Opticians who sell our metal 53-18 spectacles keep asking for matching clip-on sunglasses, for people who don't want a second prescription pair. The clip has to go on spectacles already sold, so we can't alter those. Their lenses are 53 mm wide and 34 high, 18 apart, on a 130 mm radius, each turned about 4 degrees toward the face. The metal rims are 1.6 to 2 mm deep. You'll get the traced outline, and ours should follow it so the two look like one pair. Plan on 30,000 a year in this one size.

Keep it under 10 g. Many wearers have weak fingers, so putting it on should take no more than 2 N at the lower edge of each lens. It must stay on when they jog or bend over, and survive ten fittings a day for three years. A clumsy hand can put 5 N on any one part that grips the spectacles. No bare metal may touch the spectacles, and the two pairs of lenses must stay at least 1 mm apart. Expect sweat, sun cream, frost and a parked car in summer. The filter is category 3 (8 to 18% of light passes). An optician should be able to swap a scratched lens with ordinary bench tools. It also has to drop into our flat case, 130 x 55 x 20 mm inside.

Factory cost should be under €7, as it sells for about €39. We're an ordinary spectacle firm: presses, turning, milling, wire and sheet forming, joining, polishing and plating, plus the usual suppliers for mouldings, castings, lenses, magnets, springs and small hardware.

**Design reasoning**

**What the spectacles and the wearer ask for**

The clip must open, pass behind a rim up to 2 mm deep, and close with a steady grip. Three cases set the sizes:

- Worn: a light grip that lasts all day.
- Opened: about 11,000 fittings (10 a day for three years) at no more than 2 N a side.
- Mishandled: 5 N on one gripping point.

**1. A sprung frame with four fixed hooks**

Magnets are out, because the spectacles carry none.

A stiff bridge would leave the hooks to do the springing. A hook must catch about 1.2 mm behind the rim. In 1.3 x 0.7 mm steel wire, 5.9 mm long, its stiffness is 3EI/L³ = 3 x 193,000 x 0.035 / 5.9³, or about 100 N/mm. That means over 100 N to snap it on, against a hand's 5 N.

A telescopic bridge with a coil spring would work, but it adds a tube, a slider and a spring to a €7 product.

So the part that joins the lenses is itself the spring, and the hooks stay stiff.

**2. The spring goes along the brow**

The rims swing 46° relative to each other when opened, and 29° as worn. At the nose there are only 18 mm to bend. Wire 0.45 mm thick would reach a strain of 0.225 x 0.803 / 18 = 1.0%, or about 1,900 MPa, nearly twice the yield of full-hard stainless flat wire. Thinned to 0.11 mm it would survive, but with about 6% of the grip.

A bar along the brow has 71 mm of free length:

- Opened: 0.225 x 0.803 / 71 = 0.25% strain, or 490 MPa.
- Worn: 310 MPa.

Full-hard 301 stainless yields at about 1,000 MPa, so steel is enough and the cost aim rules out nickel-titanium.

The bar is flat wire, 1.6 mm front to back and 0.45 mm thick, arched to a 77 mm radius. It bends easily in the opening direction and is about 12 times stiffer fore and aft. Its moment is about 15 N·mm worn and 24 N·mm opened.

**3. The rims droop at rest**

Each rim hangs 16° below level when the clip is off. Fitting takes out 14.5° a side, and the bar, held bent by that much, gives the grip. The case has room for the droop: at rest the clip is about 46 mm high.

Opened fully, the lower hooks stand about 28 mm further apart, taking the bar as a hinge at its crown. The wearer seats the lower hooks first, then lets the upper ones down over the frame.

**4. Full metal rims**

Drilled lenses without rims would save about 2.3 g. They would also put the hook and bar loads into holes in thin plastic, and every replacement lens would need drilling. A closed rim gives welded joints metal to land on.

The eyewire is half-hard 304 stainless, 0.9 mm high and 1.8 mm deep. Its square groove is 1.1 mm wide and 0.55 mm deep. The two lips carry the lens's V edge, so the lens is located front to back without touching the groove floor.

**5. Polycarbonate lenses, one blank for both eyes**

Each lens is about 1,500 mm² and 1.4 mm thick. In glass the pair would weigh 1,500 x 1.4 x 0.0025 x 2 = 10.5 g, over the limit before any frame. In polycarbonate it is about 5 g.

The tint is in the resin, and a hard coat resists scratches. A symmetrical 58 x 40 mm blank serves left and right, so one mould does both. The outline and a 105° bevel are edged afterwards, to the traced girth of each lens's own shut rim plus 0.12 mm.

**6. A screw lock at the temple side**

Each rim is split where its outline runs straight. Two nickel silver barrels straddle the split, and an M1.4 optical screw from below draws them together. The barrels meet while the wire ends are still 0.1 mm apart, so their faces are the stop against overtightening. Any optician can open it.

The screw axis stands 1.3 mm off the rim, which leaves 0.3 mm between the 2 mm head and the wire.

**7. Stiff hooks in soft sleeves**

All four hooks are one part, in half-hard 304 flat wire. The foot lies across the rim, a step moves the wire outward, and the tip turns in by 65°. At 5 N on the tip, the stress at the edge of the rim's flat is 5 x 5.9 / 0.10 = 290 MPa, against a yield near 750.

A closed silicone sleeve covers each hook. Its collar stops the spectacles' rim about 1.5 mm behind ours, and leaves a throat of about 3 mm.

**How each piece is made at 30,000 a year**

- Rims: grooved wire wound on a CNC bender. This asks for one section all round and a chain of tangent arcs; the tightest is 8 mm.
- Bar: cut and arched on a wire bender, with straight ends that follow the rims for a 5 mm lap.
- Locks: one 3.2 mm block of drawn profile, drilled, brazed on whole, tapped, then sawn in two. The bores stay in line; the block carries 0.4 mm for the saw.
- Hooks: bent and cut on a wire former, then tumbled. Inside radii exceed the wire's thickness.
- Sleeves: moulded round a bent core and stripped off.
- Lenses: moulded, coated and edged.
- Bought: M1.4 x 3 slotted optical screws with a locking patch.

Hooks and bar are laser-welded with seams 0.3 mm wide. Brazing the bar would soften its whole section where it bends.

**From wire to finished clip**

1. Wind both rims.
2. Braze a lock block across each rim's ends, held 0.5 mm apart. Tap it, then saw through.
3. Laser-weld two hooks to each rim.
4. Set both rims in a jig at their droop and weld the bar along both edges of each lap.
5. Polish, plate in black nickel and lacquer. All heat is now past.
6. Trace each shut rim, edge its lens, spring the rim open, seat the lens and tighten the screw.
7. Push on the sleeves.

**Check against the brief**

- Match to the spectacles: met in size, with lenses 52.7 x 34.1 mm against 53 x 34 mm, on a 130 mm radius. Each rim still hangs about 1.5° when worn. That moves its ends 27 x sin 1.5° = 0.7 mm up or down, but mostly along the outline, so the tilt alone sets the two outlines less than 0.5 mm apart. Whether they look like one pair is to be judged on sample frames.
- Mass under 10 g: 8 g without the jointed bridge, which must weigh less than the 2 g left; to be checked once it is drawn.
- Opening force: met. 24 N·mm over the shortest lever, about 24 mm when open, is 1 N.
- Staying on: to be tested. Estimated grip is 1.3 N at each hook.
- Three years of fittings: to be tested. The weak place is where the bar leaves its laps, beside the weld seams.
- 5 N on a hook: met in the wire at 290 MPa if the same rim is held; the weld is to be pull-tested. Missed if the other rim is held: 5 N then acts about 75 mm from the bar's far lap, and 375 N·mm is some 16 times the bar's opened moment, which overbends it. Before release the rims need a bridge with end stops between them, to carry this load past the bar, jointed at the bar's crown with enough sideways play to let the bar flex freely; its strength, weight, cost and effect on the grip are to be worked out. The model doesn't have this bridge or its end stops yet.
- No bare metal on the spectacles: met once seated, as the sleeves cover the hooks to their ends. When opened, the upper tips should clear the frame by about 0.7 mm, to be tested.
- Lenses 1 mm apart: estimated at 2 mm, to be tested on sample frames.
- Sweat, sun cream and heat: to be tested.
- Frost: a shortfall in grip. Polycarbonate shrinks about 50 millionths per degree more than steel, so 17° of cooling takes 145 x 0.00005 x 17 = 0.12 mm off the girth, which is all the squeeze. The lens then sits loose, but still 0.4 mm deep in its groove. After 30° of cooling the play is (0.22 - 0.12) / 2π, or under 0.02 mm a side, as in other metal rims with plastic lenses, so nothing has to change.
- Category 3: set by the tint, to be measured on moulded lenses.
- Lens swap: met with a small screwdriver, though a new lens must be edged to its own rim.
- Case: met as modelled, about 117 x 46 x 12 mm in 130 x 55 x 20 mm; the bridge must stay within that room.
- Cost: not costed. Steel instead of nickel-titanium, one lens blank and one hook for four places serve it.

One trade-off remains: nothing yet stops the bar from being overbent by hand. A stop adds pieces, but a yield of about twice the opened stress covers only the fitting, not 5 N on a hook, so I take them on.

design.py (build123d, millimetres) builds the pieces and their assembly, and ends with product, the parts list, where each made piece names the folder of its shop programs. Its other words: bodies: what moves as one, the first standing still; joins: how the copies of a body hold; joints: a tree, each at 0 in the pose drawn; flexible: thin and springy; order: each copy with the way it comes from, and how far; show: about six seconds of the product at work; stands: false if it is held, hung or bolted down; flexes: a piece that bends as the hinge; in_place: wound, tied or threaded where it sits; yearly: how many are made in a year; spec: the ratings, loads, sizes and flows of such a product.

FILE: design.py
"""Clip-on sunglasses, size 53-18: two rimmed lenses on a spring brow bar, with four sleeved hooks.

Left and right are the wearer's. A rim and its lens are drawn about the lens's middle, with y toward the face.
"""
from functools import cache
from math import radians, tan

from build123d import *


# Outside of the left rim, drawn flat: corners (toward the temple, up, radius), from the lock over the top
LOCK_X = 27.1
OUTLINE = [(LOCK_X, 4.4, 16), (25.5, 12.4, 10), (2, 18.9, 96), (-18.5, 16.9, 27), (-27.3, 14.6, 8), (-26.9, 0.6, 32),
           (-19.8, -13.5, 18), (0.3, -18.7, 60), (17.3, -16.3, 26), (24.6, -12.4, 8), (LOCK_X, -4.5, 28)]
SPLIT_AT = (LOCK_X, 1.7)
SPLIT_GAP = 0.1  # between the wire's ends: the barrels meet first, and take the screw's load

# Eyewire, drawn half-hard
RIM_HEIGHT, RIM_EDGE_R = 0.9, 0.25
RIM_DEPTH = 1.8
RIM_WALL = 0.35

# Lens, edged from a hard-coated blank
LENS_R, LENS_T = 130, 1.4  # base 4 curve and thickness
BLANK_W, BLANK_H, BLANK_R = 58, 40, 12  # one blank serves both eyes
BEVEL_ANGLE, CREST = 105, 0.1  # the V that wedges between the groove's lips all round, and the flat on its ridge
LENS_GRIP = 0.02  # a side, as the lips bed in: each lens is edged 0.12 over the traced girth of its own shut rim

# The left lens at rest
LENS_X, LENS_Z, DROOP = 30, 21.2, 16
WRAP = 4  # toward the face

# Brow bar of full-hard flat wire
BAR_T, BAR_EDGE_R, BAR_R = 0.45, 0.2, 77
BAR_W = 1.6  # front to back
BAR_AT, BAR_LAP = (2, 17), 5  # middle and length of the welded lap
FITTED = 29  # degrees that the bar is flexed on 53-18 spectacles, where each hook presses with 1.3 N
OPENED = 46  # with the lower hooks seated, the upper tips pass 0.7 clear of the spectacles; the bar bears 490 MPa

# Rim lock: one block of drawn profile, sawn in two after brazing
BARREL_D, UPPER_L, LOWER_L, BARREL_EDGE = 2.2, 1.6, 1.2, 0.15
BARREL_OUT = 1.3  # from the rim's back to the screw's axis
BARREL_FOOT = RIM_DEPTH - 2 * RIM_EDGE_R  # the braze land covers the rim's flat back
LOCK_KERF = 0.4
SCREW_D, SCREW_PITCH, SCREW_L, CLEARANCE_D = 1.4, 0.3, 3, 1.5  # M1.4 optical rim screw, put in from below
HEAD_D, HEAD_H, SLOT_W, SLOT_DEPTH = 2, 0.5, 0.3, 0.3

# Hooks of half-hard flat wire
HOOK_W, HOOK_T, HOOK_EDGE_R, HOOK_CHAMFER = 1.3, 0.7, 0.15, 0.1
HOOK_SEATS = [((15.7, 15), -9), ((19.1, -15), 9)]  # upper and lower: place on the outline, skew
HOOK_FOOT, STEP_L, STEP_ANGLE, STEP_R = 1.5, 1.2, 45, 1.1  # the step sets the sleeve on the outline of 53-18 spectacles
HOOK_FLARE = 10  # against the lens's curve, so that the shank points straight back
HOOK_SHANK, HOOK_TIP, HOOK_BEND, HOOK_R = 4, 1.5, 65, 1.3  # the throat takes a metal spectacle rim up to 3 deep

# Sleeves, closed over the wire's end
SLEEVE_WALL, COLLAR_W = 0.4, 2.2
SLEEVE_GRIP = 0.05  # a side
COLLAR_L, COLLAR_H = 0.7, 1.6  # the spectacles' rim stops against it, with the two pairs of lenses 2 apart

BEVEL_SLOPE = tan(radians(BEVEL_ANGLE / 2))
LIP_X, LIP_Y = LENS_GRIP - RIM_HEIGHT, RIM_DEPTH / 2 - RIM_WALL
RIDGE_X = LIP_X + (LIP_Y - CREST / 2) / BEVEL_SLOPE
BORE_W, BORE_H, BORE_R = HOOK_W - 2 * SLEEVE_GRIP, HOOK_T - 2 * SLEEVE_GRIP, HOOK_EDGE_R - SLEEVE_GRIP
SPHERE_CENTRE = Vector(0, LENS_R, 0)
STANDING = (Align.CENTER, Align.CENTER, Align.MIN)


def on_sphere(point):
    """A point of the flat outline, laid on the lens sphere so that arcs stay arcs."""
    x, z, *_ = point
    ray = Vector(x, 0, z) - 2 * SPHERE_CENTRE
    return 2 * SPHERE_CENTRE + ray * (2 * LENS_R / ray.length) ** 2


with BuildLine() as flat_outline:
    FilletPolyline(*[c[:2] for c in OUTLINE], radius=[c[2] for c in OUTLINE], close=True)
RIM_PATH = Wire([ThreePointArc(*[on_sphere(edge @ u) for u in (0, 0.5, 1)]) for edge in flat_outline.edges()])


def section_at(point, along):
    """A plane across the rim: x outward, y toward the face, z along the rim."""
    return Plane(point, x_dir=(SPHERE_CENTRE - point).cross(along), z_dir=along)


def rim_section(place):
    """That plane, nearest to a place of the flat outline."""
    point = RIM_PATH.closest_points(on_sphere(place))[0]
    return section_at(point, RIM_PATH % RIM_PATH.param_at_point(point))


def other_side(place):
    """The place mirrored to the wearer's right."""
    plane = Plane(place)
    origin, x, z = (Vector(-v.X, v.Y, v.Z) for v in (plane.origin, plane.x_dir, plane.z_dir))
    return Plane(origin, x_dir=-x, z_dir=z).location


LEFT = Pos(LENS_X, 0, LENS_Z) * Rot(Y=DROOP) * Rot(Z=WRAP)
SPLIT = rim_section(SPLIT_AT)
LOCK = LEFT * SPLIT.location * Pos(X=BARREL_OUT)
LOCKS = [LOCK, other_side(LOCK) * Rot(Z=180)]
HOOKS = [LEFT * rim_section(at).location * Rot(Y=90) * Rot(Z=skew) for at, skew in HOOK_SEATS]
HOOKS += [other_side(place) for place in HOOKS]

# The bar's straight legs lie along the top of each rim, and point to one apex
LAP = Plane(LEFT * rim_section(BAR_AT).location)
BAR_END = LAP.from_local_coords((BAR_T / 2, 0, -BAR_LAP / 2))
BAR_APEX = BAR_END - LAP.z_dir * (BAR_END.X / LAP.z_dir.X)
BAR_PLANE = Plane(BAR_APEX, x_dir=(1, 0, 0), z_dir=Vector(1, 0, 0).cross(LAP.z_dir))
BAR_DROP = BAR_PLANE.to_local_coords(BAR_END).Y
BAR_CORNERS = [Vector(BAR_END.X, BAR_DROP), Vector(0, 0), Vector(-BAR_END.X, BAR_DROP)]
BAR_WIDTH_WAY = BAR_PLANE.to_local_coords(BAR_APEX + LAP.y_dir)  # so that the wire lies flat on the rims

# A hook's foot lies across the rim, it steps out to pass the spectacles' rim, and its tip turns in behind that
FOOT = Pos(0, RIM_EDGE_R - RIM_DEPTH / 2, HOOK_T / 2)
STEP = FOOT * Pos(Y=HOOK_FOOT) * Rot(X=STEP_ANGLE)
HEEL = STEP * Pos(Y=STEP_L) * Rot(X=HOOK_FLARE - STEP_ANGLE)
KNEE = Pos(Y=HOOK_SHANK) * Rot(X=-HOOK_BEND)
HOOK_CORNERS = [place.position for place in (FOOT, STEP, HEEL, HEEL * KNEE, HEEL * KNEE * Pos(Y=HOOK_TIP))]
HOOK_RADII = [STEP_R, STEP_R, HOOK_R]


@cache
def make_left_rim():
    with BuildPart() as rim:
        with BuildSketch(SPLIT) as eyewire:
            Rectangle(RIM_HEIGHT, RIM_DEPTH, align=(Align.MAX, Align.CENTER))
            fillet(eyewire.vertices().group_by(Axis.X)[-1], RIM_EDGE_R)
            with Locations((-RIM_WALL, 0)):
                Rectangle(RIM_HEIGHT, 2 * LIP_Y, align=(Align.MAX, Align.CENTER), mode=Mode.SUBTRACT)
        sweep(path=RIM_PATH)
        with Locations(SPLIT):
            Box(2 * RIM_DEPTH, 2 * RIM_DEPTH, SPLIT_GAP, mode=Mode.SUBTRACT)
    return rim.part


def make_right_rim():
    return mirror(make_left_rim(), Plane.YZ)


def make_lens_blank():
    with BuildPart() as blank:
        with Locations(SPHERE_CENTRE):
            Sphere(LENS_R + LENS_T / 2)
            Sphere(LENS_R - LENS_T / 2, mode=Mode.SUBTRACT)
        with BuildSketch(Plane.XZ):
            RectangleRounded(BLANK_W, BLANK_H, BLANK_R)
        extrude(amount=LENS_R, both=True, mode=Mode.INTERSECT)
    return blank.part


@cache
def make_left_lens():
    cut = [(RIDGE_X, CREST / 2), (LIP_X - (RIM_DEPTH / 2 - LIP_Y) / BEVEL_SLOPE, RIM_DEPTH / 2), (0, RIM_DEPTH / 2)]
    with BuildPart() as lens:
        add(make_lens_blank())
        with BuildSketch(SPLIT):
            Polygon(*cut, *[(x, -y) for x, y in reversed(cut)], align=None)
        sweep(path=RIM_PATH, mode=Mode.SUBTRACT)
    return lens.solids().sort_by_distance((0, 0, 0))[0]


def make_right_lens():
    return mirror(make_left_lens(), Plane.YZ)


def make_brow_bar():
    with BuildPart() as bar:
        with BuildLine():
            FilletPolyline(*BAR_CORNERS, radius=BAR_R)
        with BuildSketch(Plane(BAR_CORNERS[0], x_dir=BAR_WIDTH_WAY, z_dir=-BAR_CORNERS[0])):
            RectangleRounded(BAR_W, BAR_T, BAR_EDGE_R)
        sweep()
    return bar.part


def lock_profile():
    with BuildSketch() as profile:
        Circle(BARREL_D / 2)
        Rectangle(BARREL_OUT, BARREL_FOOT, align=(Align.MAX, Align.CENTER))
    return profile.sketch


def barrel(length, bore):
    """From the sawn face to its end, which the tumbling rounds."""
    with BuildPart() as part:
        extrude(lock_profile(), length)
        fillet(part.faces().sort_by_distance((0, 0, length))[0].edges(), BARREL_EDGE)
        Hole(bore / 2)
    return part.part


def make_upper_barrel():
    return barrel(UPPER_L, SCREW_D)


def make_lower_barrel():
    return barrel(-LOWER_L, CLEARANCE_D)


def make_rim_screw():
    with BuildPart() as screw:
        Cylinder(HEAD_D / 2, HEAD_H, align=STANDING)
        fillet(screw.edges().sort_by(Axis.Z)[-1], SLOT_DEPTH)
        Cylinder(SCREW_D / 2, SCREW_L, align=(Align.CENTER, Align.CENTER, Align.MAX))
        chamfer(screw.edges().sort_by(Axis.Z)[0], SCREW_PITCH / 2)
        with Locations((0, 0, HEAD_H)):
            Box(2 * HEAD_D, SLOT_W, 2 * SLOT_DEPTH, mode=Mode.SUBTRACT)
    return screw.part


def make_hook():
    with BuildPart() as hook:
        with BuildLine():
            FilletPolyline(*HOOK_CORNERS, radius=HOOK_RADII)
        with BuildSketch(FOOT * Plane.XZ.location):
            RectangleRounded(HOOK_W, HOOK_T, HOOK_EDGE_R)
        sweep()
        for end in (HOOK_CORNERS[0], HOOK_CORNERS[-1]):
            chamfer(hook.faces().sort_by_distance(end)[0].edges(), HOOK_CHAMFER)
    return hook.part


def sleeve_form(wall):
    """The sleeve's bore, from the hook's heel to its tip, grown by a wall."""
    with BuildPart() as form:
        with BuildLine():
            FilletPolyline((0, 0, 0), KNEE.position, (KNEE * Pos(Y=HOOK_TIP + wall)).position, radius=HOOK_R)
        with BuildSketch(Plane.XZ):
            RectangleRounded(BORE_W + 2 * wall, BORE_H + 2 * wall, BORE_R + wall)
        sweep()
    return form.part


def make_sleeve():
    with BuildPart() as sleeve:
        add(sleeve_form(SLEEVE_WALL))
        fillet(sleeve.faces().filter_by(GeomType.PLANE).sort_by(Axis.Z)[0].edges(), SLEEVE_WALL)
        with BuildSketch(Plane.XZ):
            with Locations((0, BORE_H / 2)):
                RectangleRounded(COLLAR_W, COLLAR_H, SLEEVE_WALL, align=(Align.CENTER, Align.MAX))
        extrude(amount=-COLLAR_L)
        add(sleeve_form(0), mode=Mode.SUBTRACT)
    return sleeve.part


if __name__ == "__main__":
    assembly = Compound(children=[
        BAR_PLANE.location * make_brow_bar(),  # Brow bar-1
        LEFT * make_left_rim(),  # Left rim-1
        other_side(LEFT) * make_right_rim(),  # Right rim-1
        LEFT * make_left_lens(),  # Left lens-1
        other_side(LEFT) * make_right_lens(),  # Right lens-1
        *[lock * make_upper_barrel() for lock in LOCKS],  # Upper barrel
        *[lock * make_lower_barrel() for lock in LOCKS],  # Lower barrel
        *[lock * Pos(Z=-LOWER_L) * Rot(X=180) * make_rim_screw() for lock in LOCKS],  # Rim screw
        *[seat * make_hook() for seat in HOOKS],  # Hook
        *[seat * HEEL * make_sleeve() for seat in HOOKS],  # Sleeve
    ])

GUNMETAL = "#5a5654 nickel"  # black nickel under a clear lacquer
TINT = "#6c6c8a tinted transparent plastic"  # filter category 3
RIM_OF_LOCK = {1: "Left rim-1", 2: "Right rim-1"}
RIM_OF_HOOK = {1: "Left rim-1", 2: "Left rim-1", 3: "Right rim-1", 4: "Right rim-1"}
product = {
    "name": "Clip-on sunglasses",
    "yearly": 30000,
    "pieces": {
        "Brow bar": {"folder": "brow_bar", "material": "stainless spring steel 301", "finish": GUNMETAL, "flexible": True},
        "Left rim": {"folder": "left_rim", "material": "stainless steel 304", "finish": GUNMETAL, "flexible": True},
        "Right rim": {"folder": "right_rim", "material": "stainless steel 304", "finish": GUNMETAL, "flexible": True},
        "Left lens": {"folder": "left_lens", "material": "PC", "finish": TINT},
        "Right lens": {"folder": "right_lens", "material": "PC", "finish": TINT},
        "Upper barrel": {"folder": "upper_barrel", "material": "nickel silver", "finish": GUNMETAL,
                         "threads": [{"male": False, "d": SCREW_D, "pitch": SCREW_PITCH, "from": [0, 0, UPPER_L], "to": [0, 0, 0]}]},
        "Lower barrel": {"folder": "lower_barrel", "material": "nickel silver", "finish": GUNMETAL},
        "Hook": {"folder": "hook", "material": "stainless steel 304", "finish": GUNMETAL},
        "Sleeve": {"folder": "sleeve", "material": "silicone", "finish": "grey clear"},
        "Rim screw": {"bought": "slotted optical screw M1.4x3 with locking patch", "material": "stainless steel 304", "finish": "stainless steel",
                      "threads": [{"male": True, "d": SCREW_D, "pitch": SCREW_PITCH, "from": [0, 0, 0], "to": [0, 0, -SCREW_L]}]},
    },
    "bodies": {"right half": ["Brow bar-1", "Right rim-1"],
               "left half": ["Left rim-1", "Left lens-1", "Upper barrel-1", "Lower barrel-1", "Rim screw-1",
                             "Hook-1", "Hook-2", "Sleeve-1", "Sleeve-2"]},
    "joins": [
        # Each lock is silver-brazed by resistance, as one block
        *[[f"{piece}-{n}", rim, "solder"] for n, rim in RIM_OF_LOCK.items() for piece in ("Upper barrel", "Lower barrel")],
        # Pulsed laser seams, 0.3 wide, round each foot and along both edges of each lap: beside them the wires keep their drawn temper
        *[[f"Hook-{n}", rim, "weld"] for n, rim in RIM_OF_HOOK.items()],
        *[["Brow bar-1", rim, "weld"] for rim in RIM_OF_LOCK.values()],
        # Each screw draws its rim tight on the bevel, until the barrels meet
        ["Left rim-1", "Left lens-1", "clamp"],
        ["Right rim-1", "Right lens-1", "clamp"],
        # Held by their own stretch and by the bend of the tip
        *[[f"Sleeve-{n}", f"Hook-{n}", "press"] for n in RIM_OF_HOOK],
    ],
    "joints": [{"name": "flex", "type": "hinge", "on": "right half", "moves": "left half", "flexes": "Brow bar-1",
                "at": BAR_PLANE.from_local_coords(FilletPolyline(*BAR_CORNERS, radius=BAR_R) @ 0.5), "axis": [0, -1, 0], "range": [0, OPENED]}],
    "order": [
        # Each rim takes its lock and hooks in a nest of its own, and the two first meet in the bar's jig
        {"put": ["Left rim-1", "Right rim-1"]},
        # A lock goes on whole, with the wire's ends sprung a kerf further apart; it is then tapped, and the saw parts it and clears that gap
        *[step for n, lock in zip(RIM_OF_LOCK, LOCKS) for step in (
            {"group": f"lock {n}", "steps": [{"put": [f"Lower barrel-{n}"]}, {"put": [f"Upper barrel-{n}"], "from": Plane(lock).z_dir, "travel": 3}]},
            {"put": [f"@lock {n}"], "from": Plane(lock).x_dir, "travel": 10})],
        *[{"put": [f"Hook-{n}"], "from": Plane(seat).z_dir, "travel": 10} for n, seat in zip(RIM_OF_HOOK, HOOKS)],
        {"put": ["Brow bar-1"], "from": [0, 0, 1], "travel": 15},
        # The frame is now polished, plated and lacquered; each rim is traced, then sprung open at its split to take the lens
        {"put": ["Left lens-1", "Right lens-1"], "from": [0, -1, 0], "travel": 15},
        *[{"put": [f"Rim screw-{n}"], "from": -Plane(lock).z_dir, "travel": 6} for n, lock in zip(RIM_OF_LOCK, LOCKS)],
        *[{"put": [f"Sleeve-{n}"], "in_place": "threaded"} for n in RIM_OF_HOOK],
    ],
    "show": [{"move": {"flex": angle}, "seconds": 1.5} for angle in (OPENED, FITTED, OPENED, 0)],
    "stands": False,  # it hangs on the wearer's spectacles
    # 5 N is the most that a hand puts on a hook in fitting the clip
    "spec": {"grams": 8, "loads": [{"on": f"Hook-{n}", "newtons": 5, "way": Plane(seat).z_dir} for n, seat in zip(RIM_OF_HOOK, HOOKS)]},
}
